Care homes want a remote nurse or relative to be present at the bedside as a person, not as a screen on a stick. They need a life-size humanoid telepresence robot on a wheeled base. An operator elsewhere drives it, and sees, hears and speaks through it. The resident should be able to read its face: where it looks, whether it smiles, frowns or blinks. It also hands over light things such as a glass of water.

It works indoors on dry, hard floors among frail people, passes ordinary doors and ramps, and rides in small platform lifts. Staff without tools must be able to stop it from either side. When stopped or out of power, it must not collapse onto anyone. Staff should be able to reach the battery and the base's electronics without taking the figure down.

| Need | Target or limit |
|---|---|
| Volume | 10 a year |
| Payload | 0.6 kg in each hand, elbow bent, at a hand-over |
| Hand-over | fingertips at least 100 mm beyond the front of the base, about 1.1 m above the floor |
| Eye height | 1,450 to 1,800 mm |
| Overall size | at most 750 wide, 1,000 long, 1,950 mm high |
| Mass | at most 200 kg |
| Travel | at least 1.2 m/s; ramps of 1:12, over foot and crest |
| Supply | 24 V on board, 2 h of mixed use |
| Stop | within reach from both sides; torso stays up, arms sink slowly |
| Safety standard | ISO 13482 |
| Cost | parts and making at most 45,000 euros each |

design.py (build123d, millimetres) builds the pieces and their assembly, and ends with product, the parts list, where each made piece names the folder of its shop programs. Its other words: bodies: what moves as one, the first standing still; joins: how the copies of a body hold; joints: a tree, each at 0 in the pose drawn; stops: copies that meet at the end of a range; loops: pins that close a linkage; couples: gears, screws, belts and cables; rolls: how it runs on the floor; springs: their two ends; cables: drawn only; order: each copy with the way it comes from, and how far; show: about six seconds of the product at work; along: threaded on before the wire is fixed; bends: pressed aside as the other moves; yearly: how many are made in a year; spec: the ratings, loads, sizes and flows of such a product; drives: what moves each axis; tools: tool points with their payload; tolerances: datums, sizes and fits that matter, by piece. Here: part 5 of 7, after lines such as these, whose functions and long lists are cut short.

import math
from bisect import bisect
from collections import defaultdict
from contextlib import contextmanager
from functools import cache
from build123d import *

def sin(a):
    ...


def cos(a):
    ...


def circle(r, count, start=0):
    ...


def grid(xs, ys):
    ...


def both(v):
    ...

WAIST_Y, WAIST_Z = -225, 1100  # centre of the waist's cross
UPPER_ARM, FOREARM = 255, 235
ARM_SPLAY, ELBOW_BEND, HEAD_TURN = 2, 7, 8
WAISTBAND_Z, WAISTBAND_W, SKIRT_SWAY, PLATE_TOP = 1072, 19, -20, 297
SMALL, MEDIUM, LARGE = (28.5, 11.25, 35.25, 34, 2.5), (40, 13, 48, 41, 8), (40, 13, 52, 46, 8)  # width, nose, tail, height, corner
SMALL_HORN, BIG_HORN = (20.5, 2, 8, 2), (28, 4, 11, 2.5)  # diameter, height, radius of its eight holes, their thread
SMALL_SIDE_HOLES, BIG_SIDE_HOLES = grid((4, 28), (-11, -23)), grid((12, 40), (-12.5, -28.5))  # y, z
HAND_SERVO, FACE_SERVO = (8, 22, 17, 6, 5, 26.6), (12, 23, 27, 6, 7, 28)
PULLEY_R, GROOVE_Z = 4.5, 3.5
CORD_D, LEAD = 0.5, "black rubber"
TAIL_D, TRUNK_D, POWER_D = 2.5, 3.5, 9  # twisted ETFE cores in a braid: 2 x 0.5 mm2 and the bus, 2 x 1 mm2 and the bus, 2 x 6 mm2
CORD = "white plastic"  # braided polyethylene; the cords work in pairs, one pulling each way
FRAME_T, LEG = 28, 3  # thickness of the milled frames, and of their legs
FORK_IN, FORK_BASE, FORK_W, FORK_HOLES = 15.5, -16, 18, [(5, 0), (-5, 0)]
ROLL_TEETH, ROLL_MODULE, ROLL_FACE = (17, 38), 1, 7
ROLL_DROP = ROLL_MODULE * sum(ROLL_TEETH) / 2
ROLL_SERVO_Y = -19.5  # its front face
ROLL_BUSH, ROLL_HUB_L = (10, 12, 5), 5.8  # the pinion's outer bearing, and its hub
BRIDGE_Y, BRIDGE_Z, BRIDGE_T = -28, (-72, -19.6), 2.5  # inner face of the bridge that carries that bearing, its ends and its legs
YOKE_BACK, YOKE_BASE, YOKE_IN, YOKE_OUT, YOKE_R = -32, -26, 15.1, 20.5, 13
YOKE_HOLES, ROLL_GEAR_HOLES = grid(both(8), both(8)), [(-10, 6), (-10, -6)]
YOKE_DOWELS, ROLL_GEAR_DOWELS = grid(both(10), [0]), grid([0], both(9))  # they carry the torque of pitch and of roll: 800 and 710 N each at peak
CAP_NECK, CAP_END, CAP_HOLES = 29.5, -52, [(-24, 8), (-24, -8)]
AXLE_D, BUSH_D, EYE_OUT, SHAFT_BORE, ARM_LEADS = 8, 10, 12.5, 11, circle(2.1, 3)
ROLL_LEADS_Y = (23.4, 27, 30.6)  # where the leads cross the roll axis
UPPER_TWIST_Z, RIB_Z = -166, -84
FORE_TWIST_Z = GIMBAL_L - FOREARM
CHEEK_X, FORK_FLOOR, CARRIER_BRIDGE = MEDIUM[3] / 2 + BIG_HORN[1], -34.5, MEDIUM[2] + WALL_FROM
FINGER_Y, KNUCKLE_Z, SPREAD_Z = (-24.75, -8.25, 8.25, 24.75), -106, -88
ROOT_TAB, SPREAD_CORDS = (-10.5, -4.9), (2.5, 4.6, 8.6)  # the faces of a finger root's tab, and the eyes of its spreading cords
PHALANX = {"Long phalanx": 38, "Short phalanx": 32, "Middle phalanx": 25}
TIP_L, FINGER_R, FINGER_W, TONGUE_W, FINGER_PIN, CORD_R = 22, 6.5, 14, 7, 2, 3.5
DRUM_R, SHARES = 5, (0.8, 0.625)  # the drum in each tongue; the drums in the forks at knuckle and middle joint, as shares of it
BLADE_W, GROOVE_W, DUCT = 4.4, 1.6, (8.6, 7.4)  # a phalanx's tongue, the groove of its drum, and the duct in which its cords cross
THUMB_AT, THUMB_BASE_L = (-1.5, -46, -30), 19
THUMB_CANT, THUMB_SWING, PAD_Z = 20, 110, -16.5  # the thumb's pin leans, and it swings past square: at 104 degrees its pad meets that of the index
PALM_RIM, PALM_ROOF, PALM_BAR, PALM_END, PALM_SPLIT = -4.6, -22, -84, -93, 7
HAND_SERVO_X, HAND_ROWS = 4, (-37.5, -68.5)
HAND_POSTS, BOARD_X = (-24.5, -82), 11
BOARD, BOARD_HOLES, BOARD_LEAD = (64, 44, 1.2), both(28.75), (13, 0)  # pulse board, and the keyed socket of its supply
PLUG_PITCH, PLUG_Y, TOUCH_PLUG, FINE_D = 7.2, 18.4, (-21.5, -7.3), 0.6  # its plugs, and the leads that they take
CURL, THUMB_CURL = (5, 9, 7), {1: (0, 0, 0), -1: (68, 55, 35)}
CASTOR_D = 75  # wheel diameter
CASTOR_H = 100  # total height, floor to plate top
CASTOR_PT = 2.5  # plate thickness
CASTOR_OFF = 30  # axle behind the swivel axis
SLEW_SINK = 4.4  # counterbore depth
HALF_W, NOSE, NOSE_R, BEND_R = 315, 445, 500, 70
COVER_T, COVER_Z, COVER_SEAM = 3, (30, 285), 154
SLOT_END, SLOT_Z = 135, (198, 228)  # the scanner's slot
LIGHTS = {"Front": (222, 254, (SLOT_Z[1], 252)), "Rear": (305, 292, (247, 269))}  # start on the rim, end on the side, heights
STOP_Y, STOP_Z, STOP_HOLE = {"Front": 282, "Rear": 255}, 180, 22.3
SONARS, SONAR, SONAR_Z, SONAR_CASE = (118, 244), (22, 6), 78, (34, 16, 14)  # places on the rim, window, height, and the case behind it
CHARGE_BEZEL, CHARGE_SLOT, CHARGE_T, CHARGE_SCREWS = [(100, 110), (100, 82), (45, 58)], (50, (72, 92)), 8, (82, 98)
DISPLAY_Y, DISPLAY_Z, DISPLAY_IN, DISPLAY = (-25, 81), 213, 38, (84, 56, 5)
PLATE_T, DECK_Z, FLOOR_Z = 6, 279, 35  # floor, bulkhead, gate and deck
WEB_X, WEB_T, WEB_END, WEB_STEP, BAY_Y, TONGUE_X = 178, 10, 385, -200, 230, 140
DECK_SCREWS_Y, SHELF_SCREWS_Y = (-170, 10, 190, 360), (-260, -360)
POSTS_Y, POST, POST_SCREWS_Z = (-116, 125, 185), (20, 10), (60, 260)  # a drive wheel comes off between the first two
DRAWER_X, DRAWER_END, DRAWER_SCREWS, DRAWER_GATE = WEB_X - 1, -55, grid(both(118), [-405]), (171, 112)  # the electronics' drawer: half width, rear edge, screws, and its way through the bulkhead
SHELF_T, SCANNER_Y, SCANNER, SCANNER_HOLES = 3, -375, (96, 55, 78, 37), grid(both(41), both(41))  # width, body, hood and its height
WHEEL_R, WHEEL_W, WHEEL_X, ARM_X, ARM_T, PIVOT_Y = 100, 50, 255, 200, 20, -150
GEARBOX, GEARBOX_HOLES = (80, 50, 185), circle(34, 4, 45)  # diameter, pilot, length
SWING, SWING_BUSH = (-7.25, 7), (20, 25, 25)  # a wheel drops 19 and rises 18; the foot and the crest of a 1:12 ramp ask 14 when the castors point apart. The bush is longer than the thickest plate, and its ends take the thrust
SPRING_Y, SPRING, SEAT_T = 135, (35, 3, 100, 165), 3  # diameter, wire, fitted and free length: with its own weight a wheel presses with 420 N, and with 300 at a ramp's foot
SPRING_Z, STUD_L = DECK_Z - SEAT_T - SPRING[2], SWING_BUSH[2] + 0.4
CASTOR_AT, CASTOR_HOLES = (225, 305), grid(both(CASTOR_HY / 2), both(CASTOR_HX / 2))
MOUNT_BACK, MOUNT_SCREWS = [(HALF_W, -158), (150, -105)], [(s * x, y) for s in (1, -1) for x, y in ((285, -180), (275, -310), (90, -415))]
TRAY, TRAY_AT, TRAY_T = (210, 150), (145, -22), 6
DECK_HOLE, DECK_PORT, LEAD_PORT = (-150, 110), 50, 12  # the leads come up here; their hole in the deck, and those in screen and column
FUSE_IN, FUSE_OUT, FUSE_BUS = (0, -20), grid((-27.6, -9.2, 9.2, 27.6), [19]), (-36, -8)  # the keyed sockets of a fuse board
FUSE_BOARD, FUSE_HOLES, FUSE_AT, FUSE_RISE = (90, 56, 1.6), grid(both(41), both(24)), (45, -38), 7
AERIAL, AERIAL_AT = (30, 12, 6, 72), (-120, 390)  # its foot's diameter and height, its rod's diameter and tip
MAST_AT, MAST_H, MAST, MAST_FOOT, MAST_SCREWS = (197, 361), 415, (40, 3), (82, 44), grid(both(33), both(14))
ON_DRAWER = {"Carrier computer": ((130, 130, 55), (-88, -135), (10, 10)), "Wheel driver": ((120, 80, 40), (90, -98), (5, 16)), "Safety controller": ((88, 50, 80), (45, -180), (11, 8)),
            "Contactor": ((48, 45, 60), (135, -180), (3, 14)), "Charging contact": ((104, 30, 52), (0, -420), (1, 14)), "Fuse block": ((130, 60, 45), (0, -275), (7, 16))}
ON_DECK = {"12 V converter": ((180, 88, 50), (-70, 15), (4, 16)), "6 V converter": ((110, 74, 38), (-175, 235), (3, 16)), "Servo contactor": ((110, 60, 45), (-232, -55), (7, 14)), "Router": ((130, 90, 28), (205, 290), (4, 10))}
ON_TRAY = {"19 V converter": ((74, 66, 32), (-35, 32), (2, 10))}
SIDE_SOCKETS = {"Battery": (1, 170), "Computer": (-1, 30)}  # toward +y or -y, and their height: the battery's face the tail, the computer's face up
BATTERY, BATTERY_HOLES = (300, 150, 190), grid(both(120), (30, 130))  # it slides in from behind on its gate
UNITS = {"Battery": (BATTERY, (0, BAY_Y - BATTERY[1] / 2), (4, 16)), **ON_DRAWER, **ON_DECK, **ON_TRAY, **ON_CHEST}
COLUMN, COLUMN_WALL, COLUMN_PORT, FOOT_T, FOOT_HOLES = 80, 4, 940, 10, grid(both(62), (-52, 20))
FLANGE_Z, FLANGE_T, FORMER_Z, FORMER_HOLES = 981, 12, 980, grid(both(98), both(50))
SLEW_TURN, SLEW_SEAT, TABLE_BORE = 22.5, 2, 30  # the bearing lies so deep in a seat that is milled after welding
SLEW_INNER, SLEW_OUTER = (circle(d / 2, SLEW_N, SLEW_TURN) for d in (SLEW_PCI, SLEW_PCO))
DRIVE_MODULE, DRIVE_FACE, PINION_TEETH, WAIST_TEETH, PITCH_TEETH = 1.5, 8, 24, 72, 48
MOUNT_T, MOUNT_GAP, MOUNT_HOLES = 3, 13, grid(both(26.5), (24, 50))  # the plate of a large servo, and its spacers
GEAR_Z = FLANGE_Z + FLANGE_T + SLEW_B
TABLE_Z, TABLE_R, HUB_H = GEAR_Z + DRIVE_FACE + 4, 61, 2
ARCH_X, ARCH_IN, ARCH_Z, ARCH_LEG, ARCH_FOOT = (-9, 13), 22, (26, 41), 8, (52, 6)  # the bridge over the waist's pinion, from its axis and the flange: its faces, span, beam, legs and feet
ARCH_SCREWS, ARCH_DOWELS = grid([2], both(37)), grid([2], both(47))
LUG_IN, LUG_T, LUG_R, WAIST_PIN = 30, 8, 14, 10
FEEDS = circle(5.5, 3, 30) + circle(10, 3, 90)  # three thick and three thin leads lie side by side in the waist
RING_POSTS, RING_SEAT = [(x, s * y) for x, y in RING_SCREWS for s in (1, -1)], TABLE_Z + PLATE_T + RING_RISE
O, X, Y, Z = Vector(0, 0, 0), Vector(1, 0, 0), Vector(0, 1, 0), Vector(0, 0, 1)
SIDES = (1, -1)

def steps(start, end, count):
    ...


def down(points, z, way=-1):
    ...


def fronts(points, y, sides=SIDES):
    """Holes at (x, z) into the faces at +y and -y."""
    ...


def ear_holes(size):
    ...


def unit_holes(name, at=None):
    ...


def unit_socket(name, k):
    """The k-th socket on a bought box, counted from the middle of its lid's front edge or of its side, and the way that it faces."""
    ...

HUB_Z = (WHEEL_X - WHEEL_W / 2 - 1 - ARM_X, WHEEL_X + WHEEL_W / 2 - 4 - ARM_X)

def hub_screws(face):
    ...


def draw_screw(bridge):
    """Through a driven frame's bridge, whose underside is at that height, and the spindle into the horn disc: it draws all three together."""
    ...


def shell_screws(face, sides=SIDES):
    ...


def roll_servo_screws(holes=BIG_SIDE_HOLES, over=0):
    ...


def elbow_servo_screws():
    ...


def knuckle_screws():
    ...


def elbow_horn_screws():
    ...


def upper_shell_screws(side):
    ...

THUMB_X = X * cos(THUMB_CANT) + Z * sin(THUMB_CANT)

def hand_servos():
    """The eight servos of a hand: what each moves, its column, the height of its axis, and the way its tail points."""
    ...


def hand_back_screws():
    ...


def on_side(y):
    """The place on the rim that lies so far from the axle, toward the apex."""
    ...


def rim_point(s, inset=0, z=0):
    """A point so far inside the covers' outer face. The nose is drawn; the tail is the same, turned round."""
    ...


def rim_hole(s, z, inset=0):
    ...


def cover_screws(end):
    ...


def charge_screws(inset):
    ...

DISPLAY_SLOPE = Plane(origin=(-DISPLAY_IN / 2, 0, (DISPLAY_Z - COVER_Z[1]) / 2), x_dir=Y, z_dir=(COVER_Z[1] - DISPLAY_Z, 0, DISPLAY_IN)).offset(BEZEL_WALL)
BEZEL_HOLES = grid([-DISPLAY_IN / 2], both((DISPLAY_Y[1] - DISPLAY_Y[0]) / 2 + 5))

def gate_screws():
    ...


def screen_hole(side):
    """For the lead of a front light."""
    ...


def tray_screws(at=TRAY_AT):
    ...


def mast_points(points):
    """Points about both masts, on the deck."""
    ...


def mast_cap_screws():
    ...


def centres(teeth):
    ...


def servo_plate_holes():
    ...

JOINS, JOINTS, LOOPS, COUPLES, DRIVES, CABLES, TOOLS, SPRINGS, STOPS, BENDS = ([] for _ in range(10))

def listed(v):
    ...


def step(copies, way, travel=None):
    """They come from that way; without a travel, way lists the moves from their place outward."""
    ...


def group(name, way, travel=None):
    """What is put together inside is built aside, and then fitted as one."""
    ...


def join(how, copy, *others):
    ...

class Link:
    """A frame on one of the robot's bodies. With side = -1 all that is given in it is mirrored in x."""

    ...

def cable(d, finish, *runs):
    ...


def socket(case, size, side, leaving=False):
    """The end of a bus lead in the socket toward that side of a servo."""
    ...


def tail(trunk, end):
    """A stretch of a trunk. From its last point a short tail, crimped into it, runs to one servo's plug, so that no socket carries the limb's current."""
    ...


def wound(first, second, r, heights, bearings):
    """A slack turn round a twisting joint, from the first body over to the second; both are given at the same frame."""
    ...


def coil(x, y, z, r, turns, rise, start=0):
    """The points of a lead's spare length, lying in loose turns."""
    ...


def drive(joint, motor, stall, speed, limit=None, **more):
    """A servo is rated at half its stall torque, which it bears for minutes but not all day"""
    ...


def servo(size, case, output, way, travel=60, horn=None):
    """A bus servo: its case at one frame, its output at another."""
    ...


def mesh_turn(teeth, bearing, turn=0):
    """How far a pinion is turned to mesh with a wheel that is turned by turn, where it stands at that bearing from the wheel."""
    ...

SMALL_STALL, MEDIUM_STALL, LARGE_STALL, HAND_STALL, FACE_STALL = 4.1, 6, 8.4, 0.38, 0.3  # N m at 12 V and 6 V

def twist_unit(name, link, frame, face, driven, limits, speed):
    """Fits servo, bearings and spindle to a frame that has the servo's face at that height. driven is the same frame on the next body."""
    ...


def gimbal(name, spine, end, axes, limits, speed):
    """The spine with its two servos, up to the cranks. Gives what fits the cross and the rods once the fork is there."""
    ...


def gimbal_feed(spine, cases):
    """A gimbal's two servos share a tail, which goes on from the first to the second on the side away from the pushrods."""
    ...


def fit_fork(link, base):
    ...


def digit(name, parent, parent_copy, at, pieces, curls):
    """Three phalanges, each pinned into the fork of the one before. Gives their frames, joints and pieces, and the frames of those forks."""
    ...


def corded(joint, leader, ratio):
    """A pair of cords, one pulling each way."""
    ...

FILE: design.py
def hand(name, wrist, side):
    """Builds a hand aside, with its wrist fork."""
    palm = Link(wrist.body, wrist.at, side)
    body = wrist.put("Left palm" if side > 0 else "Right palm", way=Z)
    fit_fork(wrist, body)
    motors, pulleys, axes = {}, {}, {}
    for what, y, z, tail in hand_servos():
        case = palm.frame((HAND_SERVO_X, y, z), X, Z * tail)
        pulleys[what] = case.moved(body=f"{name} {what} pulley")
        motors[what] = case.put("Hand servo case"), pulleys[what].put("Hand servo pulley")
        step(motors[what], palm.way(X), 40)
        case.screws("Tapping screw 2.2x6.5", ear_holes(HAND_SERVO))
        pulleys[what].hinge(pulleys[what].body, palm, O, Z)
        axes[what] = Vector(HAND_SERVO_X + GROOVE_Z, y, z)

    def pulled(what, joints):
        """The servo turns the first of these joints, and crossed cords make each of the others follow the one before."""
        drive(joints[0], motors[what], HAND_STALL * DRUM_R / PULLEY_R, 120)
        corded(pulleys[what].body, joints[0], -side * DRUM_R / PULLEY_R)
        shares = SHARES[3 - len(joints):]
        for k, joint in enumerate(joints[1:], 1):
            corded(joint, joints[0], math.prod(shares[:k]))

    roots, digits = {}, {}
    for what, y in sorted(zip(("index", "middle", "ring", "little"), FINGER_Y), key=lambda f: abs(f[1])):
        spreads = abs(y) > 20
        root = palm.frame((0, y, KNUCKLE_Z), body=f"{name} {what} root" if spreads else None)
        with group(f"{name} {what} finger", palm.way(-Z), 20):
            roots[what] = root, root.put("Finger root", way=Z)
            digits[what] = digit(f"{name} {what}", *roots[what], root, ("Short phalanx" if what == "little" else "Long phalanx", "Middle phalanx", "Fingertip"), CURL)
        join("press", palm.put("Knurled pin 2x14", (0.5, y, SPREAD_Z), -X, way=-X, travel=25), body)
        if spreads:
            root.hinge(f"{name} {what} spread", palm, (0, 0, SPREAD_Z - KNUCKLE_Z), X * side * math.copysign(1, y), (0, 12))
    thumb, lugs = (palm.frame(THUMB_AT, Y, THUMB_X, body=v) for v in (f"{name} thumb root", None))
    thumb_back = round(thumb.way(Y).dot(palm.way(Z)))
    with group(f"{name} thumb", palm.way(-Y), 20):
        thumb_root = thumb.put("Thumb root", way=Z)
        digits["thumb"] = digit(f"{name} thumb", thumb, thumb_root, thumb.frame((0, 0, -THUMB_BASE_L), Z, Y * thumb_back), ("Short phalanx", "Middle phalanx", "Fingertip"), THUMB_CURL[side])
    join("press", lugs.put("Knurled pin 2x14", Y * -7 * thumb_back, Y * thumb_back, way=Y * -thumb_back, travel=16), body)
    pulled("thumb swing", [thumb.hinge(f"{name} thumb swing", palm, O, Y, (0, THUMB_SWING))])
    for what, finger, first, last in (("thumb curl", "thumb", 0, 3), ("index", "index", 0, 1), ("index tip", "index", 1, 3), *((v, v, 0, 3) for v in ("middle", "ring", "little"))):
        pulled(what, digits[finger][1][first:last])
    drive(f"{name} index spread", motors["spread"], HAND_STALL, 120)
    corded(pulleys["spread"].body, f"{name} index spread", -side * SPREAD_CORDS[1] / PULLEY_R)
    corded(f"{name} little spread", f"{name} index spread", 1)
    x = HAND_SERVO_X + GROOVE_Z

    def cord(what, s, over, *runs):
        """From that side of a pulley over those (y, z) above the servos."""
        rim = -Z if "thumb" in what else Y
        cable(CORD_D, CORD, Link(pulleys[what].body, wrist.at, side).along(axes[what] + rim * s * PULLEY_R), palm.along(*((x, *p) for p in over)), *runs)

    def on_drum(link, s):
        """Round that side of a tongue's drum to the knot."""
        return link.along(*((s * DRUM_R * cos(a), 0, -DRUM_R * sin(a)) for a in (0, 45, 85)))

    def inside(finger, s, last, aside):
        """Over the drums of a digit's first phalanges, on that side of their pins, and through their ducts."""
        links, _, pieces, _ = digits[finger]
        mouth = FINGER_R + 0.4
        return [p for link, piece in zip(links[:last], pieces) for p in link.along((s * (DRUM_R + 0.5), aside, 0), (s * CORD_R, aside, -mouth), (s * CORD_R, aside, mouth - PHALANX[piece]))]

    for s in SIDES:
        r, flank, lane = s * CORD_R, SPREAD_CORDS[1] * s, s * (TONGUE_W + BLADE_W) / 4
        eye = [(SPREAD_CORDS[0], y * side, z) for y, z in ((flank, 11.5), (flank, SPREAD_CORDS[2] + 0.7), (flank + 0.8 * s, SPREAD_CORDS[2]), (s * FINGER_W / 2, SPREAD_CORDS[2]))]
        for finger, (links, _, pieces, forks) in digits.items():  # the crossed cords, each from its own cheek
            for k in (1, 0)[:1 if finger == "index" else 2]:
                drum, length = DRUM_R * SHARES[k], PHALANX[pieces[k]]
                cable(CORD_D, CORD, forks[k].along(*((s * drum * cos(a), lane, drum * sin(a)) for a in (85, 45, 0))), links[k].along(*((s * (drum - (drum + DRUM_R) * v / length), lane * (v < 10), -v) for v in (7, length - 7))), on_drum(links[k + 1], -s))
        # The cords of the index tip pass the knuckle, and those of the thumb its swing, in PTFE liners, which are not drawn
        for what, finger, over, k in (("index", "index", [], 0), ("index tip", "index", [(4 + 3 * s, -49), (-14, -55 - s), (-16.5, -66)], 1), *((v, v, [], 0) for v in ("middle", "ring", "little"))):
            root, y = roots[finger][0], FINGER_Y[("index", "middle", "ring", "little").index(finger)]
            cord(what, s, over or [(y + 3 * s, -74)], palm.along((5, y + s, PALM_BAR), (2 + s, y, SPREAD_Z - 2.6)), root.along((r, 0, 11), (r + 0.6 * s, 0, 7)), inside(finger, s, k, -0.4), on_drum(digits[finger][0][k], s))
        cord("thumb swing", s, [(-31, axes["thumb swing"].Z - s * 4)], lugs.along((r, 0, 14)), on_drum(thumb, s))
        cord("thumb curl", s, [(-16, -40.5 - s), (-26, -40), (-31, -36)], lugs.along((4, 0, 13.5)), thumb.along((DRUM_R + 0.5, 0, 0), (3.5, 0, -5.5), (0, 0, -8.5), (0, r * thumb_back, -12)), on_drum(digits["thumb"][0][0], s))
        cord("spread", s, [(16.5, -45 - s), (2, -52 - s), (-15, -57), (-17, -67)], palm.along((5, FINGER_Y[0] + flank, PALM_BAR)), roots["index"][0].along(*eye))
        over = [(3, y, PALM_BAR + 2 + s) for y in (FINGER_Y[0] + flank + 3, FINGER_Y[3] + flank - 3)]  # like sides are tied, so that the little finger spreads the other way
        cable(CORD_D, CORD, roots["index"][0].along(*eye[::-1]), palm.along((3, FINGER_Y[0] + flank, PALM_BAR - 1), over[0], (6 + s, 0, PALM_BAR + 6), over[1], (3, FINGER_Y[3] + flank, PALM_BAR - 1)), roots["little"][0].along(*eye))
    middle, plugs = sum(HAND_POSTS) / 2, BOARD_X + BOARD[2] + 1.2
    for y, z in grid(FINGER_Y, HAND_ROWS):  # the servos' leads run between the rows and round the board's edge
        s, up = math.copysign(1, y), math.copysign(1, z - middle)
        plug_z = middle + up * PLUG_PITCH * (1.5 if abs(y) > 20 else 0.5)
        cable(FINE_D, "#c8642a rubber", palm.along((3, y, z - up * HAND_SERVO[1] / 2), (3.5, y - 2 * math.copysign(1, y - 23 * s), middle + up), (6, s * 22, middle + 2 * up), (10.3, s * 22.8, middle + 3 * up), (10.6, s * 23.5, plug_z), (plugs, s * 23, plug_z), (plugs, s * (PLUG_Y + 2.4), plug_z)))
    for finger, y in (*zip(("index", "middle", "ring", "little"), FINGER_Y), ("thumb", -30)):  # each touch pad's lead lies beside the cord that bends its finger
        s, tip = math.copysign(1, y), digits[finger][0][-1]
        if finger == "thumb":
            way = palm.along((7, -31, -70), (6.5, -31.3, -56), (5.5, -31, -42)) + lugs.along((3, 0.7, 13.5)) + thumb.along((DRUM_R + 0.5, 0.4, 0), (3.5, 0.4, -5.5), (0, 0, -8.5), (0, -CORD_R * thumb_back, -12))
        else:
            way = palm.along((6.5, y + 2 * s, -81), (4, y, PALM_BAR - 1), (1, y + 0.7, SPREAD_Z - 3.4)) + roots[finger][0].along((-CORD_R, 0.7, 11), (-CORD_R, 0.7, 7))
        cable(FINE_D, "grey rubber", palm.along((plugs, -TOUCH_PLUG[1] * side, middle + TOUCH_PLUG[0] - 2), *[(plugs, v, -78.3) for v in (2 * side, -5 * side)] * (s != side), (plugs, s * 9, -81), (plugs, s * 14, -83), (plugs, s * 22.6, -82.5), (9.6, s * 23.4, -80)), way, inside(finger, -1, 2, 0.4), tip.along((-DRUM_R - 0.5, 0.4, 0), (-CORD_R, 0, -7), (-CORD_R, 0, -10), (-4.5, 0, PAD_Z + 4.5)))
    palm.put("Pulse board", (BOARD_X, 0, middle), X, Z, way=X, travel=20)
    palm.frame().put("Hand back", way=X, travel=20)
    palm.screws("Tapping screw 2.2x9.5", hand_back_screws(), 2)
    TOOLS.append({"on": body, "at": listed(palm.point((-35, 0, -85))), "payload_kg": 0.6})


def arm(name, shoulder, side, feeds):
    """From the yoke on the shoulder's shaft to the fingertips. feeds: the two trunks and the hand's lead, as far as that shaft."""
    yoke = shoulder.put("Shoulder yoke", way=X, travel=20)
    shoulder.screws("Screw M3x12", [(Vector(YOKE_BASE, y, z), -X) for y, z in YOKE_HOLES])
    join("press", shoulder.put("Cable bush", (YOKE_BASE, 0, 0), X, way=X, travel=10), yoke)
    upper = shoulder.moved(Rot(0, -ARM_SPLAY, 0), f"{name} upper arm")
    roll = upper.hinge(f"{name} shoulder roll", shoulder, O, -Y, (-ARM_SPLAY, 90 - ARM_SPLAY))
    elbow = upper.moved(Pos(0, 0, -UPPER_ARM) * Rot(0, 0, 90 - 90 * side), f"{name} elbow")
    fore = elbow.moved(Rot(-ELBOW_BEND, 0, 0), f"{name} forearm")
    spine = fore.moved(Pos(0, 0, -FOREARM), f"{name} wrist")
    wrist = spine.moved(body=f"{name} hand")
    with group(f"{name} arm", shoulder.way(X), 50):
        frame = upper.put("Upper arm frame", way=Z)
        for s in SIDES:
            join("press", upper.put("Axle bush", (0, s * FRAME_T / 2, 0), Y * s, way=Y * s, travel=15), frame)
        case = upper.frame((0, ROLL_SERVO_Y, -ROLL_DROP), -Y, -X)
        pinion = case.moved(Rot(0, 0, mesh_turn(ROLL_TEETH, ARM_SPLAY - 90) - ARM_SPLAY + 180), f"{name} roll pinion")
        motor = servo("Roll", case, pinion, upper.way(Y), horn="Roll servo spline")
        upper.screws("Button screw M2.5x8", roll_servo_screws(BIG_SIDE_HOLES[1::2]))
        small = pinion.put("Roll pinion", (0, 0, 1), way=Z, travel=15)
        pinion.put("Wide washer M3", (0, 0, 1 + ROLL_FACE + ROLL_HUB_L), way=Z, travel=5)
        pinion.screws("Button screw M3x12", down([(0, 0)], 1.8 + ROLL_FACE + ROLL_HUB_L))
        upper_twist = twist_unit(f"{name} arm twist", upper, frame, UPPER_TWIST_Z, upper.moved(body=elbow.body), (-70, 70), 120)
        elbow.put("Elbow carrier", way=-Z, travel=20)
        elbow.screws("Button screw M4x35", draw_screw(CARRIER_BRIDGE))
        elbow.screws("Button screw M4x10", hub_screws(UPPER_ARM + UPPER_TWIST_Z))
        elbow_case = elbow.frame((MEDIUM[3] / 2, 0, 0), X, Y)
        bend = servo("Elbow", elbow_case, fore.frame((MEDIUM[3] / 2, 0, 0), X, Y), elbow.way(-Z), horn="Elbow servo horns")
        elbow.screws("Button screw M2.5x8", elbow_servo_screws())
        elbow.put("Elbow knuckle", way=-Z, travel=75)
        elbow.screws("Button screw M2.5x8", knuckle_screws())
        fork = fore.put("Forearm frame", way=-Z, travel=45)
        fore.screws("Button screw M2.5x6", elbow_horn_screws())
        drive(fore.hinge(f"{name} elbow", elbow, O, -X, (-ELBOW_BEND, 120 - ELBOW_BEND)), bend, MEDIUM_STALL, 120)
        fore_twist = twist_unit(f"{name} forearm twist", fore, fork, FORE_TWIST_Z, fore.moved(body=spine.body), (-80, 80), 150)
        cases, close = gimbal(f"{name} wrist", spine, wrist, (f"{name} wrist deviation", f"{name} wrist flexion"), ((-20, 20), (-45, 45)), 150)
        with group(f"{name} hand", wrist.way(-Z), 30):
            hand(name, wrist, side)
        close()
    join("press", shoulder.put("Pin 8x45", (0, YOKE_OUT, 0), -Y, way=Y, travel=50), yoke)
    wheel = shoulder.frame((0, -YOKE_OUT, 0), -Y, X)
    wheel.dowels(down(ROLL_GEAR_DOWELS, 0), yoke)
    large = wheel.put("Roll gear", way=Z, travel=15)
    wheel.screws("Screw M3x8", down(ROLL_GEAR_HOLES, ROLL_FACE - 3.2))
    with group(f"{name} roll bridge", upper.way(-Y), 35):
        join("press", upper.put("Roll bridge", way=Z), upper.put("Bush 10x5", (0, BRIDGE_Y, -ROLL_DROP), -Y, way=-Y, travel=10))
    upper.screws("Button screw M2.5x10", roll_servo_screws(BIG_SIDE_HOLES[::2], BRIDGE_T + 0.05))
    ratio = ROLL_TEETH[1] / ROLL_TEETH[0]
    COUPLES.append({"follows": pinion.hinge(pinion.body, upper, O, Z), "drive": roll, "ratio": ratio, "between": [small, large]})
    drive(roll, motor, MEDIUM_STALL * ratio * 0.95, 90)
    for s, mate, half in ((-1, "", "front"), (1, " mate", "back")):
        shoulder.put("Shoulder cap" + mate, way=Y * s, travel=45)
        shoulder.screws("Screw M2.5x6", fronts(CAP_HOLES, YOKE_OUT, [s]), 2)
        upper.put("Upper arm " + (mate.strip() or "shell"), way=Y * s, travel=45)
        upper.screws("Screw M2.5x6", upper_shell_screws(s), 2)
        fore.put(f"Forearm {half}", way=Y * s, travel=45)
        fore.screws("Screw M2.5x6", shell_screws(FORE_TWIST_Z, [s]), 2)

    # One trunk ends at the upper arm's twist. The second and the hand's lead cross the elbow on its axis, and are wound loosely round the twists
    def to_elbow(r, start, end):
        return wound(elbow.moved(body=upper.body), elbow, r, (75, 66), (start, end) if side > 0 else (start + 180, end + 360))

    def to_wrist(r, bearings):
        return wound(spine.moved(body=fore.body), spine, r, (148, 139), bearings)

    # From the bush the three leads bow over the yoke's cheek and cross the roll axis behind it, side by side, so that raising the arm only bends them
    bows = ([(-20.5, 1, 2.5), (-11, 1, 16), (-5.5, 11.5, 22), (-2, 21.5, 16.5)], [(-20, -2.5, 4.5), (-12, -2.5, 18), (-12, 9.5, 26.5), (-12, 23, 19.5)], [(-18, -2.5, 1.5), (-9.5, -4, 14.5), (-7, 9, 26), (-7, 26.5, 18.5)])
    bush = [shoulder.along((YOKE_BACK, y, z), (YOKE_BASE, y, z), *bow, (0, behind, 0)) for (y, z), bow, behind in zip(ARM_LEADS, bows, ROLL_LEADS_Y)]
    cable(TRUNK_D, LEAD, feeds[0], bush[0], tail(upper.along((-11.5, 24, -14), (-16, 25, -29.5), (-17, 26, -42)), socket(case, MEDIUM, 1)),
          tail(upper.along((-17.5, 23.5, -62), (-20, 24, -90), (-19, 23, -114)), socket(upper_twist, SMALL, 1)))
    cable(TRUNK_D, LEAD, feeds[1], bush[1], upper.along((1, 24, -19.5), (2.5, 25.5, -28), (7, 27, -38), (19, 26.5, -59.5), (15.5, 21.5, -88), (17.5, 21.5, -122), (17.3, 23.5, -156), (16.6, 22, -169)), to_elbow(26, 75, 195),
          tail(elbow.along((-24.5, -15.5, 54), (-24.5, -17.5, 33)), socket(elbow_case, MEDIUM, -1)), elbow.along((-26, -7, 27), (-28.5, 0.5, 19.5), (-31, 0, 9), (-31, -1.5, 0)),
          tail(fore.along((-29, -1.5, -14.5), (-30, 10, -23), (-24.5, 25, -26)), socket(fore_twist, SMALL, 1)), fore.along((-9.5, 29.5, -35.5), (5, 29.5, -36.5), (18.5, 26, -41), (17.3, 24, -64), (16.4, 22.5, -76), (13, 22, -83)), to_wrist(22.8, (75, 650)), gimbal_feed(spine, cases))
    down_spine = [(0, -27.5, 130), (19, -22.5, 116), (24.5, -4, 90), (22, -3, 69.5), (21, 9.5, 54.5), (21.5, -6.5, 38), (19, -0.5, 23)] if side > 0 else [(-22, -13, 122), (-25.5, -6, 74), (-25.5, 3, 54), (-24, 3, 38), (-22.5, 1, 22)]
    cable(TRUNK_D, LEAD, feeds[2], bush[2], upper.along((-3, 28, -16), (-1, 28, -23.5), (5, 31, -37.5), (16, 32.5, -55.5), (22, 22.5, -84.5), (22, 21, -122), (27.5, 15.5, -149.5), (29, 15.5, -168)), to_elbow(29.7, 58, 165),
          elbow.along((-28.5, -8, 56), (-27.5, -2, 43), (-27, 9, 28), (-30.3, 4, 11), (-30.4, 1.8, 0)), fore.along((-29.5, 3.5, -10), (-29.5, 14, -21.5), (-27, 20.5, -36), (-19.5, 23, -52), (-17, 23, -66), (-17.3, 21.5, -78)), to_wrist(26.6, (150, 545)),
          spine.along(*down_spine), Link(wrist.body, wrist.at, side).along((14.5, 1, 0), (14, 5, FORK_BASE), (14, 6, HAND_POSTS[0]), (BOARD_X + BOARD[2] + 1.8, 2, sum(HAND_POSTS) / 2 + BOARD_LEAD[0] + 8), (BOARD_X + BOARD[2] + 1.8, 0, sum(HAND_POSTS) / 2 + BOARD_LEAD[0] + 3)))


WHEELS, BOXES = [], {}


def box(name, link, turn=0, screw="Screw M4x8"):
    """Screws a bought box down in its place on that frame."""
    BOXES[name] = link.frame((*UNITS[name][1], 0), turn=turn)
    BOXES[name].put(name, way=Z, travel=UNITS[name][0][2] + 10)
    link.screws(screw, down(unit_holes(name), 2))


def plug(name, k, leaving=False):
    at, out = unit_socket(name, k)
    return BOXES[name].along((at, out if leaving else -out))


def fuse_board(link):
    """On four spacers at that frame. Gives the frame of its top."""
    step([link.put("Board spacer", (x, y, 0)) for x, y in FUSE_HOLES], link.way(Z), 10)
    link.put("Fuse board", (0, 0, FUSE_RISE), way=Z, travel=25)
    link.screws("Screw M3x12", down(FUSE_HOLES, FUSE_RISE + FUSE_BOARD[2]))
    return link.moved(Pos(0, 0, FUSE_RISE + FUSE_BOARD[2]))


def terminal(board, k=None):
    """The straight run of a lead's plug into a fuse board's input, or out of its k-th output."""
    return board.along(*(((*FUSE_IN, z), -Z) for z in (26, 6))) if k is None else board.along(*(((*FUSE_OUT[k], z), Z) for z in (6, 24)))


def chassis(base):
    """Fillet welds, stitched on both sides."""
    low = FLOOR_Z + PLATE_T
    floor = base.put("Floor", (0, 0, FLOOR_Z), way=Z)
    webs = {}
    for s, x in ((1, WEB_X), (-1, -WEB_X - WEB_T)):
        with group(f"web {s}", Z, 30):
            webs[s] = base.put("Web", (x, 0, 0), X, Y, way=Z)
            join("weld", base.put("Swing stud", (s * (WEB_X + WEB_T), PIVOT_Y, WHEEL_R), X * s, way=X * s, travel=15), webs[s])
            for y in both(CASTOR_AT[1]):
                join("weld", base.put("Castor pad", (s * CASTOR_AT[0], y, CASTOR_H), way=-Z, travel=15), webs[s])
        join("weld", webs[s], floor)
    join("weld", base.put("Bulkhead", (0, 10 - BAY_Y, low), -Y, way=Z, travel=250), *webs.values())
    return floor, webs


def castor(name, base, x, y):
    plate = base.frame((x, y, CASTOR_H), turn=-90)
    fork, wheel = (plate.moved(body=f"{name} castor {part}") for part in ("fork", "wheel"))
    copies = plate.put("Castor plate"), fork.put("Castor fork"), wheel.put("Castor wheel")
    step(copies, -Z, 20)
    base.frame((x, y, CASTOR_H)).screws("Screw M8x12", down(CASTOR_HOLES, -CASTOR_PT, 1))
    fork.hinge(fork.body, plate, O, Z)
    WHEELS.append([wheel.hinge(wheel.body, fork, (-CASTOR_OFF, 0, CASTOR_D / 2 - CASTOR_H), Y), copies[2]])


def wheel_drive(name, base, side, stops):
    """A gear motor on a swing arm, which a spring presses to the floor. Gives the motor's frame."""
    swing = base.moved(body=f"{name} swing arm")
    motor = swing.frame((side * ARM_X, 0, WHEEL_R), X * side, Y)
    wheel = motor.moved(body=f"{name} wheel")
    with group(f"{name} drive", X * side, 200):
        arm_copy = swing.put("Swing arm", (side * (ARM_X + ARM_T / 2) - ARM_T / 2, 0, WHEEL_R), X, Y, way=Z)
        join("press", motor.put("Swing bush", (PIVOT_Y, 0, (ARM_T - SWING_BUSH[2]) / 2), way=Z, travel=30), arm_copy)
        swing.put("Spring seat", (side * (ARM_X + ARM_T / 2), SPRING_Y, SPRING_Z - SEAT_T), way=Z, travel=10)
        swing.screws("Screw M8x12", down([(side * (ARM_X + ARM_T / 2), SPRING_Y)], SPRING_Z))
        unit = motor.put("Gear motor"), wheel.put("Gear motor shaft")
        step(unit, motor.way(-Z), 90)
        motor.screws("Screw M6x30", down(GEARBOX_HOLES, ARM_T))
    tyre = wheel.put("Drive wheel", way=Z, travel=55)
    wheel.put("Heavy washer M8", (0, 0, HUB_Z[1]), way=Z, travel=10)
    wheel.screws("Screw M8x16", down([(0, 0)], HUB_Z[1] + 4))
    stud = motor.frame((PIVOT_Y, 0, (ARM_T + STUD_L) / 2), body=base.body)
    stud.put("Heavy washer M8", way=Z, travel=10)
    stud.screws("Screw M8x16", down([(0, 0)], 4))
    swing.hinge(swing.body, base, (0, PIVOT_Y, WHEEL_R), X, SWING, holds_by="load")  # the spring holds the wheel to the floor, down into dips and up over sills
    STOPS.extend({"joint": swing.body, "at": end, "between": [unit[0], stop]} for end, stop in zip(SWING, stops))
    WHEELS.insert(0, [wheel.hinge(wheel.body, swing, O, Z * side), tyre])
    DRIVES.append({"joint": wheel.body, "by": list(unit), "rated": 12, "peak": 24, "speed": 1140, "brake": True})
    return motor


def button(kind, name, link, place, sag=0):
    """A latching button at that place on a cover's rim, or without a place in the panel at that frame; sag: how hollow the cover is under its nut."""
    at, way = (O, -Z) if place is None else rim_hole(place, STOP_Z)
    body = link.frame(at, -way)
    head = body.moved(body=name)
    unit = body.put(f"{kind} body"), head.put(f"{kind} head")
    step(unit, body.way(Z), 20)
    body.put(f"{kind} nut", (0, 0, -COVER_T - 6 - sag), way=-Z, travel=15)
    body.put(f"{kind} contacts", way=-Z, travel=15)
    head.slide(name, body, -Z, (0, 4.5), holds_by=list(unit))


def cover(end, base):
    """A cover with its lights, sonars and stop buttons."""
    link, bearing = base.frame(turn=0 if end == "Front" else 180), 58 if end == "Front" else 64
    inward = Y * cos(bearing) - X * sin(bearing)
    with group(f"{end.lower()} cover", link.way(-Y), 620):
        sheets = [link.put(f"{end} cover", way=Z)]
        if end == "Front":
            sheets.append(link.put("Front band", way=Z, travel=70))
            join("weld", *sheets)
        for s in SIDES:
            light = link.frame((0, 0, sum(LIGHTS[end][2]) / 2), Z * s, X * s)
            lens = light.put(f"{end} lens", way=inward, travel=15)
            join("glue", lens, sheets[-1])
            join("glue", light.put(f"{end} light strip", way=inward, travel=15), lens)
            for at in SONARS:
                sonar = link.moved(Pos(0, NOSE_R - NOSE) * Rot(0, 0, math.degrees(s * at / (NOSE_R - COVER_T / 2))) * Pos(0, NOSE - NOSE_R))
                join("glue", sonar.put("Sonar", way=Y, travel=10), sheets[0])
            button("Stop button", f"{end.lower()} stop button {1 if s > 0 else 2}", link, s * on_side(STOP_Y[end]))
        if end == "Front":
            link.put("Charge bezel", way=-Y, travel=15)
            link.screws("Sunk screw M3x12", charge_screws(-CHARGE_T))
        else:
            button("Main switch", "main switch", link, 0, 0.22)
    link.screws("Sunk screw M4x12", cover_screws(end))

def carrier():
    """Gives the android's five leads, as far as the top of the column."""
    base = Link("carrier")
    with group("chassis", Z, 10):
        floor, webs = chassis(base)
    for (x, y), name in zip(grid(both(CASTOR_AT[0]), both(CASTOR_AT[1])), ("rear left", "front left", "rear right", "front right")):
        castor(name, base, x, y)
    motors = {s: wheel_drive(name, base, s, (floor, webs[s])) for name, s in (("left", 1), ("right", -1))}
    shelf = base.frame((0, 0, SLOT_Z[0] - SHELF_T))
    with group("scanner shelf", Z, 100):
        plate, screen = shelf.put("Scanner shelf", way=Z), shelf.put("Scanner screen", (0, 0, SHELF_T), way=Z, travel=10)
        join("weld", plate, screen)
        for at, way in map(screen_hole, SIDES):
            join("snap", shelf.frame(at + Z * SHELF_T, way, Z).put("Small grommet", way=-Z, travel=10), screen)
        shelf.put("Laser scanner", (0, SCANNER_Y, 0), way=-Z, travel=45)
        shelf.screws("Button screw M4x10", down([(x, SCANNER_Y + y) for x, y in SCANNER_HOLES], SHELF_T))
    shelf.screws("Button screw M5x12", down(grid(both(WEB_X + WEB_T / 2), SHELF_SCREWS_Y), SHELF_T))
    seats = grid(both(ARM_X + ARM_T / 2), [SPRING_Y])
    for (x, y), s in zip(seats, SIDES):
        SPRINGS.append({"copy": base.put("Wheel spring", (x, y, SPRING_Z), way=Z, travel=15), "from": [motors[s].body, [x, y, SPRING_Z]], "to": [base.body, [x, y, DECK_Z - SEAT_T]]})
    with group("deck", Z, 250):
        plate = base.put("Deck", (0, 0, DECK_Z), way=Z)
        join("weld", plate, *(base.put("Cover post", (x, y, 0), way=-Z, travel=20) for x, y in grid(both(HALF_W - COVER_T - POST[1] / 2), POSTS_Y)))
        join("snap", base.frame((*DECK_HOLE, DECK_Z + PLATE_T), -Z).put("Large grommet", way=-Z, travel=12), plate)
        for x, y in mast_points([(0, 0)]):
            join("press", base.put("Cable bush", (x, y, DECK_Z + PLATE_T), way=Z, travel=10), plate)
        step([base.put("Spring seat", (x, y, DECK_Z), -Z) for x, y in seats], -Z, 10)
        base.screws("Screw M8x8", down(seats, DECK_Z - SEAT_T, 1))
    deck = base.frame((0, 0, COVER_Z[1]))
    deck.screws("Sunk screw M5x16", down(grid(both(WEB_X + WEB_T / 2), DECK_SCREWS_Y), 0))
    drawer = base.frame((0, 0, FLOOR_Z + 2 * PLATE_T))
    with group("drawer", -Y, 400):
        drawer.put("Drawer", (0, 0, -PLATE_T), way=Z)
        for name in ON_DRAWER:
            box(name, drawer, 180 * (name == "Fuse block"), "Screw M4x6")
    drawer.screws("Button screw M5x12", down(DRAWER_SCREWS, 0))
    BOXES["Battery"], gate = base.frame((*UNITS["Battery"][1], FLOOR_Z + PLATE_T)), base.frame((0, BAY_Y + PLATE_T, FLOOR_Z + PLATE_T), -Y)
    with group("battery", Y, 330):
        BOXES["Battery"].put("Battery", way=Z)
        gate.put("Battery gate", way=-Z, travel=10)
        gate.screws("Screw M6x16", down(BATTERY_HOLES, 0, 1))
    gate.screws("Screw M5x16", down(gate_screws(), 0, 1))
    for end in LIGHTS:
        cover(end, base)
    recess = deck.frame((HALF_W, sum(DISPLAY_Y) / 2, 0))
    with group("display", Z, 90):
        join("glue", recess.put("Display bezel", way=Z), recess.moved(DISPLAY_SLOPE.location).put("Display", (0, 0, -DISPLAY[2]), way=Z, travel=10))
    recess.screws("Button screw M3x6", down(BEZEL_HOLES, 2))
    deck.put("Mounting plate", way=Z, travel=20)
    base.screws("Sunk screw M6x20", down(MOUNT_SCREWS, PLATE_TOP))
    deck.put("Tray", (*TRAY_AT, 0), way=Z, travel=20)
    deck.screws("Button screw M4x10", down(tray_screws(), TRAY_T))
    tray = deck.frame((*TRAY_AT, TRAY_T))
    for link, names, screw in ((deck, ON_DECK, "Screw M4x8"), (tray, ON_TRAY, "Screw M4x6")):
        for name in names:
            box(name, link, screw=screw)
    fuses = fuse_board(tray.frame((*FUSE_AT, 0)))
    join("magnet", deck.put("Aerial", (*AERIAL_AT, 0), way=Z, travel=10), plate)
    for side, s in (("left", 1), ("right", -1)):
        mast = deck.frame((s * MAST_AT[0], MAST_AT[1], 0))
        with group(f"{side} stop mast", Z, 20):
            foot = mast.put("Mast foot", way=Z)
            join("weld", mast.put("Stop mast", (0, 0, PLATE_T), way=Z, travel=10), foot)
        mast.screws("Button screw M5x12", down(MAST_SCREWS, PLATE_T))
        panel = mast.frame((0, 0, MAST_H))
        with group(f"{side} mast cap", Z, 60):
            panel.put("Mast cap", way=Z)
            button("Stop button", f"{side} mast stop button", panel, None)
        panel.screws("Button screw M3x6", mast_cap_screws())

    def lead(d, start, end, *way, finish=LEAD):
        cable(d, finish, plug(*start, True) if isinstance(start[0], str) else start, base.along(*way), plug(*end) if isinstance(end[0], str) else end)

    def through_deck(dx, dy):
        return [(DECK_HOLE[0] + dx, DECK_HOLE[1] + dy, z) for z in (276, 292)]

    battery, block, computer, driver, safety, cutout = "Battery", "Fuse block", "Carrier computer", "Wheel driver", "Safety controller", "Servo contactor"

    def over_battery(k):
        """From a socket in its back, where a hand reaches it once the rear cover is off, round its top edge."""
        x = unit_socket(battery, k)[0].X
        return [(x, BAY_Y + 14 + 28 * sin(a), SIDE_SOCKETS[battery][1] + FLOOR_Z + PLATE_T + 28 * (1 - cos(a))) for a in steps(0, 180, 4)] + [(x, 190, 265), (x, 100, 253)]

    for k, x in ((1, 46), (0, 32)):
        lead(POWER_D, (battery, k), (block, -1 - k), *over_battery(k), (x, -60, 245), (x, -205, 228), (x - 8, -250, 185), (x - 15, -253, 130), finish="red rubber" if k else LEAD)
    lead(POWER_D, (battery, -1), ("Charging contact", 0), *over_battery(-1), (0, 0, 228), (-12, -120, 208), (-55, -205, 208), (-76, -262, 172), (-66, -325, 134), (-28, -384, 134), (-6, -417, 125))
    lead(3, (battery, -2), base.along(((0, NOSE - 44, STOP_Z), Y)), (-28, 290, 208), (-4, 360, 184))
    lead(POWER_D, (block, -3), ("Contactor", 1), (50, -253, 112), (78, -250, 142), (112, -226, 143), (143, -200, 133))
    lead(POWER_D, ("Contactor", 0), (driver, 2), (134, -189, 128), (130, -162, 145), (123, -133, 118))
    lead(4, (block, 0), (safety, -4), (0, -252, 118), (4, -234, 141), (9, -210, 146))
    lead(4, (block, 1), (computer, 4), (-17, -252, 112), (-36, -234, 132), (-46, -208, 133))
    lead(7, (block, 2), terminal(fuses), (-32, -253, 150), (-42, -238, 212), (-75, -170, 226), (-160, 10, 244), (-162, 90, 243), *through_deck(-12, 5), (-150, 122, 322), (-100, 98, 330), (-9, 81, 299), (37, 41, 329), (50, -40, 335), (110, -92, 345), (170, -88, 352), finish="red rubber")
    lead(POWER_D, (block, 3), ("12 V converter", -2), (-48, -253, 140), (-62, -243, 200), (-100, -170, 216), (-160, -9, 258), (-161, 73, 250), *through_deck(-11, -7), (-158, 96, 332), (-128, 46, 379), (-104, -8, 376), finish="red rubber")
    lead(3, (safety, -3), ("12 V converter", 1), (18, -192, 150), (-30, -140, 186), (-130, -60, 215), (-168, 40, 262), (-168, 95, 264), *through_deck(-19, -1), (-160, 100, 340), (-90, 40, 392), (-57, -12, 366), finish="yellow rubber")
    lead(3, ("12 V converter", 1), ("6 V converter", 1), (-46, -10, 362), (-45, 50, 350), (-85, 135, 312), (-145, 180, 345), finish="yellow rubber")
    lead(4, (safety, -2), (cutout, -3), (26, -190, 155), (-20, -130, 192), (-120, -40, 218), (-154, 40, 266), (-155, 80, 266), *through_deck(-5, -16), (-175, 78, 322), (-240, 20, 350), (-272, -55, 362), finish="yellow rubber")
    lead(4, (safety, 5), (driver, 1), (87, -193, 148), (96, -168, 152), (105, -138, 128), finish="yellow rubber")
    lead(4, (computer, 3), (driver, -2), (-50, -180, 128), (-5, -140, 135), (45, -130, 118))
    lead(4, (computer, 1), (safety, -1), (-72, -190, 135), (-20, -176, 168), (28, -188, 150))
    lead(3, (safety, 4), ("Contactor", -1), (84, -197, 142), (112, -196, 134))
    lead(4, (safety, 0), base.along(((0, SCANNER_Y + SCANNER[0] / 2, 165), -Y)), (46, -202, 141), (52, -223, 148), (56, -262, 160), (14, -300, 165))
    lead(4, (computer, 0), recess.moved(DISPLAY_SLOPE.location).along(((0, 0, -DISPLAY[2]), Z)), (-80, -180, 160), (-20, -110, 176), (130, -70, 220), (200, -50, 228), (255, 15, 226))
    for s, k in ((1, 0), (-1, -1)):
        lead(POWER_D, (driver, k), motors[s].along(((0, 26 * s, -GEARBOX[2] + 10), Y * -s)), (88 + 16 * k, -122, 115), (60 if s > 0 else 25, -80, 165), (s * 25, -28, 172))
        stops = {end: (s * (HALF_W - 44), y, STOP_Z) for end, y in (("Front", -STOP_Y["Front"]), ("Rear", STOP_Y["Rear"]))}
        lead(4, (safety, 1), base.along((stops["Front"], X * s)), (s * 20 + 53, -182, 165), *[(-40, -160, 186)] * (s < 0), (s * 160, -122, 195), (s * 205, -125, 190), (s * 235, -180, 175), (s * 240, -265, 178))
        lead(4, base.along((Vector(stops["Front"]) + Y * 8, X * -s)), base.along((stops["Rear"], X * s)), (s * 250, -240, 178), (s * 270, -140, 178), (s * 292, -60, 190), (s * 292, 110, 190), (s * 250, 225, 182))
        foot = s * MAST_AT[0], MAST_AT[1]  # the loop goes on to the button on the mast
        lead(4, base.along((Vector(stops["Rear"]) + Y * 8, X * -s)), base.along(((*foot, COVER_Z[1] + MAST_H - 44), Z)), (s * 240, 300, 198), (s * 205, 350, 235), *((*foot, z) for z in (262, 292, 480)))
        at, way = screen_hole(s)
        lead(3, (computer, -2 + k), base.along(rim_point(s * on_side(266), 7, 243)), (-100 + 20 * k, -180, 160), *[(-20, -120, 196), (70, -125, 222)] * (s > 0), (s * 160, -125, 230), (s * 225, -125, 240), *(at + Z * SLOT_Z[0] + way * v for v in (14, -12)), (s * 296, -235, 245))
        lead(3, (computer, -4 + k), base.along(-rim_point(-s * on_side(300), 7, -258)), (-120 + 20 * k, -175, 150), *[(-20, -100, 190), (70, -100, 215)] * (s > 0), (s * 160, -100, 220), (s * 215, -70, 240), (s * 245, 60, 255), (s * 285, 260, 258))
        for end, socket_at, way in ((1, 2, [(s * 6 + 61, -202, 138), *[(20, -212, 150), (-50, -212, 150)] * (s < 0), (s * 90, -224, 112), (s * 112, -330, 88)]),
                                    (-1, 3, [(s * 6 + 69, -185, 150), *[(0, -100, 165), (-100, -50, 178)] * (s < 0), (s * 158, 0, 178), (s * 166, 150, 140), (s * 169, 240, 125), (s * 150, 340, 95)])):
            inner, outer = (Vector(p.X, end * p.Y, p.Z) for p in (rim_point(s * at, COVER_T + SONAR_CASE[2], SONAR_Z) for at in SONARS))
            lead(3, (safety, socket_at), base.along(inner), *way, inner + Y * 14 * end)  # the sonars of each corner share a lead
            lead(3, base.along(inner), base.along(outer), *(Vector(p.X, end * p.Y, p.Z) for p in (rim_point(s * at, 24, SONAR_Z + 8) for at in steps(*SONARS, 4)[1:-1])))
    lead(5, (computer, 2), ("Router", 0), (-68, -185, 140), (-85, -110, 196), (-145, 20, 236), (-154, 100, 238), *through_deck(-5, 14), (-140, 135, 314), *coil(-30, 150, 292, 60, 2, 8, 200), (90, 140, 312), (145, 185, 325), (195, 235, 345), finish="grey rubber")
    lead(3, ("Router", -2), base.along((Vector(*AERIAL_AT, COVER_Z[1] + 3) + X * AERIAL[0] / 2, -X)), (178, 258, 335), (100, 300, 330), (0, 385, 294), (-60, 392, 290))
    lead(4, terminal(fuses, 1), ("6 V converter", -1), (165, 10, 345), (60, 95, 305), (-60, 185, 322), (-165, 185, 358))
    lead(4, terminal(fuses, 2), ("19 V converter", -1), (175, -28, 350), (115, -18, 350))
    lead(4, terminal(fuses, 3), ("Router", -1), (225, 0, 335), (235, 110, 296), (120, 220, 291), *coil(110, 365, 289, 36, 8, 5.5, 300), (150, 320, 342), (180, 250, 345))
    lead(POWER_D, ("12 V converter", -1), (cutout, 3), (-92, -27, 366), (-138, -52, 382), (-184, -73, 362))
    lead(POWER_D, ("12 V converter", 0), (cutout, 2), (-76, -30, 372), (-135, -72, 396), (-198, -80, 368))
    lead(POWER_D, ("6 V converter", 0), (cutout, -2), (-180, 198, 352), (-220, 135, 356), (-250, 30, 366), (-260, -55, 368))
    feeds = {}
    for rail, source, d, (dx, dy), finish, way in (
            ("left", (cutout, 1), POWER_D, FEEDS[0], LEAD, [(-216, -67, 363), (-190, 10, 376), (-144, 82, 343)]), ("right", (cutout, 0), POWER_D, FEEDS[1], LEAD, [(-230, -66, 362), (-205, 15, 364), (-157, 84, 335)]),
            ("6 V", (cutout, -1), POWER_D, FEEDS[2], LEAD, [(-245, -66, 361), (-222, 30, 372), (-158, 104, 350)]),
            ("network", ("Router", 1), 5, FEEDS[4], "white rubber", [(205, 228, 345), (150, 180, 332), *coil(-20, 275, 290, 75, 3, 12, 300), (-40, 185, 345), (-135, 130, 330)]),
            ("19 V", ("19 V converter", 0), 4, FEEDS[5], "grey rubber", [(125, 10, 350), (150, 90, 305), *coil(222, 172, 289, 62, 3, 5, 240), (90, 110, 322), (-100, 114, 322)])):
        under = [(DECK_HOLE[0] + 12 + dx, 78, 246 + dy), (-70 + dx, -60, 250 + dy), (dx - 6, WAIST_Y + 45, 246 + dy), (dx, WAIST_Y + 10 + 0.7 * dy, 254 + 0.7 * dy)]
        feeds[rail] = d, finish, (dx, dy), plug(*source, True) + base.along(*way, *through_deck(9 + dx, -dy)[::-1], *under, *((dx, WAIST_Y + dy, z) for z in (282, 320, 640, 990)))
    return feeds


def large_drive(name, case, way, piece):
    """A large servo on its plate, with its pinion. Gives the servo's two copies, the pinion's copy and its joint."""
    pinion = case.moved(body=f"{name} pinion")
    with group(f"{name} servo", case.way(way), 70 if way == Z else 35):
        motor = servo("Large", case, pinion, case.way(Z))
        case.put("Servo plate", way=Z, travel=10)
        case.screws("Button screw M2.5x8", down(servo_plate_holes(), MOUNT_T))
        small = pinion.put(piece, (0, 0, BIG_HORN[1]), way=Z, travel=10)
        pinion.screws("Screw M2.5x8", down(circle(BIG_HORN[2], 4), BIG_HORN[1] + DRIVE_FACE - 3))
    return motor, small, pinion.hinge(pinion.body, case, O, Z)


def geared(joint, teeth, wheel, parts, speed, sense=1):
    motor, small, pinion = parts
    COUPLES.append({"follows": pinion, "drive": joint, "ratio": -sense * teeth / PINION_TEETH, "between": [small, wheel]})
    drive(joint, motor, LARGE_STALL * teeth / PINION_TEETH * 0.95, speed)


def pedestal():
    """The column with the waist's turntable. Gives the table's frame and the servo's."""
    base = Link("carrier")
    axis, table = base.frame((0, WAIST_Y, 0)), base.frame((0, WAIST_Y, 0), body="waist table")
    with group("column", Z, 20):
        foot = axis.put("Column foot", (0, 0, PLATE_TOP), way=Z)
        tube = axis.put("Column", (0, 0, PLATE_TOP + FOOT_T), way=Z, travel=10)
        flange = axis.put("Column flange", (0, 0, FLANGE_Z), way=Z, travel=10)
        join("weld", tube, foot, flange)
        join("snap", axis.put("Column grommet", (COLUMN / 2, 0, COLUMN_PORT), -X, way=X, travel=10), tube)
    axis.screws("Screw M8x20", down(FOOT_HOLES, PLATE_TOP + FOOT_T))
    top = FLANGE_Z + FLANGE_T
    step([axis.put("Waist bearing outer ring", (0, 0, top - SLEW_SEAT), turn=SLEW_TURN), table.put("Waist bearing inner ring", (0, 0, top - SLEW_SEAT), turn=SLEW_TURN)], Z, 20)
    axis.screws("Screw M4x20", down(SLEW_OUTER, GEAR_Z - SLEW_SEAT - SLEW_SINK))
    case = axis.frame((centres(WAIST_TEETH), 0, top + MOUNT_GAP), Z, -Y)
    step([case.put("Servo spacer", (x, y, -MOUNT_GAP)) for x, y in MOUNT_HOLES], Z, 10)
    parts = large_drive("waist", case, Z, "Drive pinion")
    wheel = table.put("Waist gear", (0, 0, GEAR_Z), way=Z, travel=20)
    arch = axis.frame((centres(WAIST_TEETH), 0, top))
    arch.dowels(down(ARCH_DOWELS, 0), flange)
    with group("waist bridge", Z, 45):
        bridge = arch.put("Waist bridge", way=Z)
        for z in (ARCH_Z[0], ARCH_Z[1] - ROLL_BUSH[2]):
            join("press", arch.put("Bush 10x5", (0, 0, z), way=Z, travel=20), bridge)
    arch.screws("Screw M4x16", down(ARCH_SCREWS, ARCH_FOOT[1]))
    case.screws("Screw M4x25", down(MOUNT_HOLES, MOUNT_T))  # last: the bridge places the servo, whose plate holds the torque alone
    with group("waist table", Z, 20):
        disc = table.put("Waist table", (0, 0, TABLE_Z), way=Z)
        lugs = [table.put("Lower lug", (x, 0, WAIST_Z), X, Y, way=Z, travel=10) for x in (LUG_IN, -LUG_IN - LUG_T)]
        join("weld", disc, *lugs)
        for s, lug in zip(SIDES, lugs):
            join("press", table.put("Bush 10x8", (s * LUG_IN, 0, WAIST_Z), X * s, way=X * s, travel=12), lug)
    table.screws("Screw M4x30", down(SLEW_INNER, TABLE_Z + PLATE_T))
    join("press", table.put("Waist liner", (0, 0, TABLE_Z + PLATE_T), way=Z, travel=30), wheel)
    geared(table.hinge("waist yaw", axis, O, Z, (-30, 30)), WAIST_TEETH, wheel, parts, 30)
    step([table.put("Ring standoff", (x, y, TABLE_Z + PLATE_T)) for x, y in RING_POSTS], Z, 10)
    return table, case


def hips():
    base = Link("carrier")
    axis = base.frame((0, WAIST_Y, 0))
    with group("hips", Z, 300):
        former = base.put("Hip former", way=Z)
        axis.inserts(down(FORMER_HOLES, FLANGE_Z + FLANGE_T, 1), former)
    axis.screws("Screw M3x16", down(FORMER_HOLES, FLANGE_Z, 1))
    with group("skirt", Z, 990):  # its gores are cut flat and sewn, and are drawn as they hang
        skirt = base.put("Skirt", way=Z)
        join("sew", base.put("Waistband", way=Z, travel=30), skirt)
    join("rests", skirt, former)  # the elastic waistband holds it above the hips
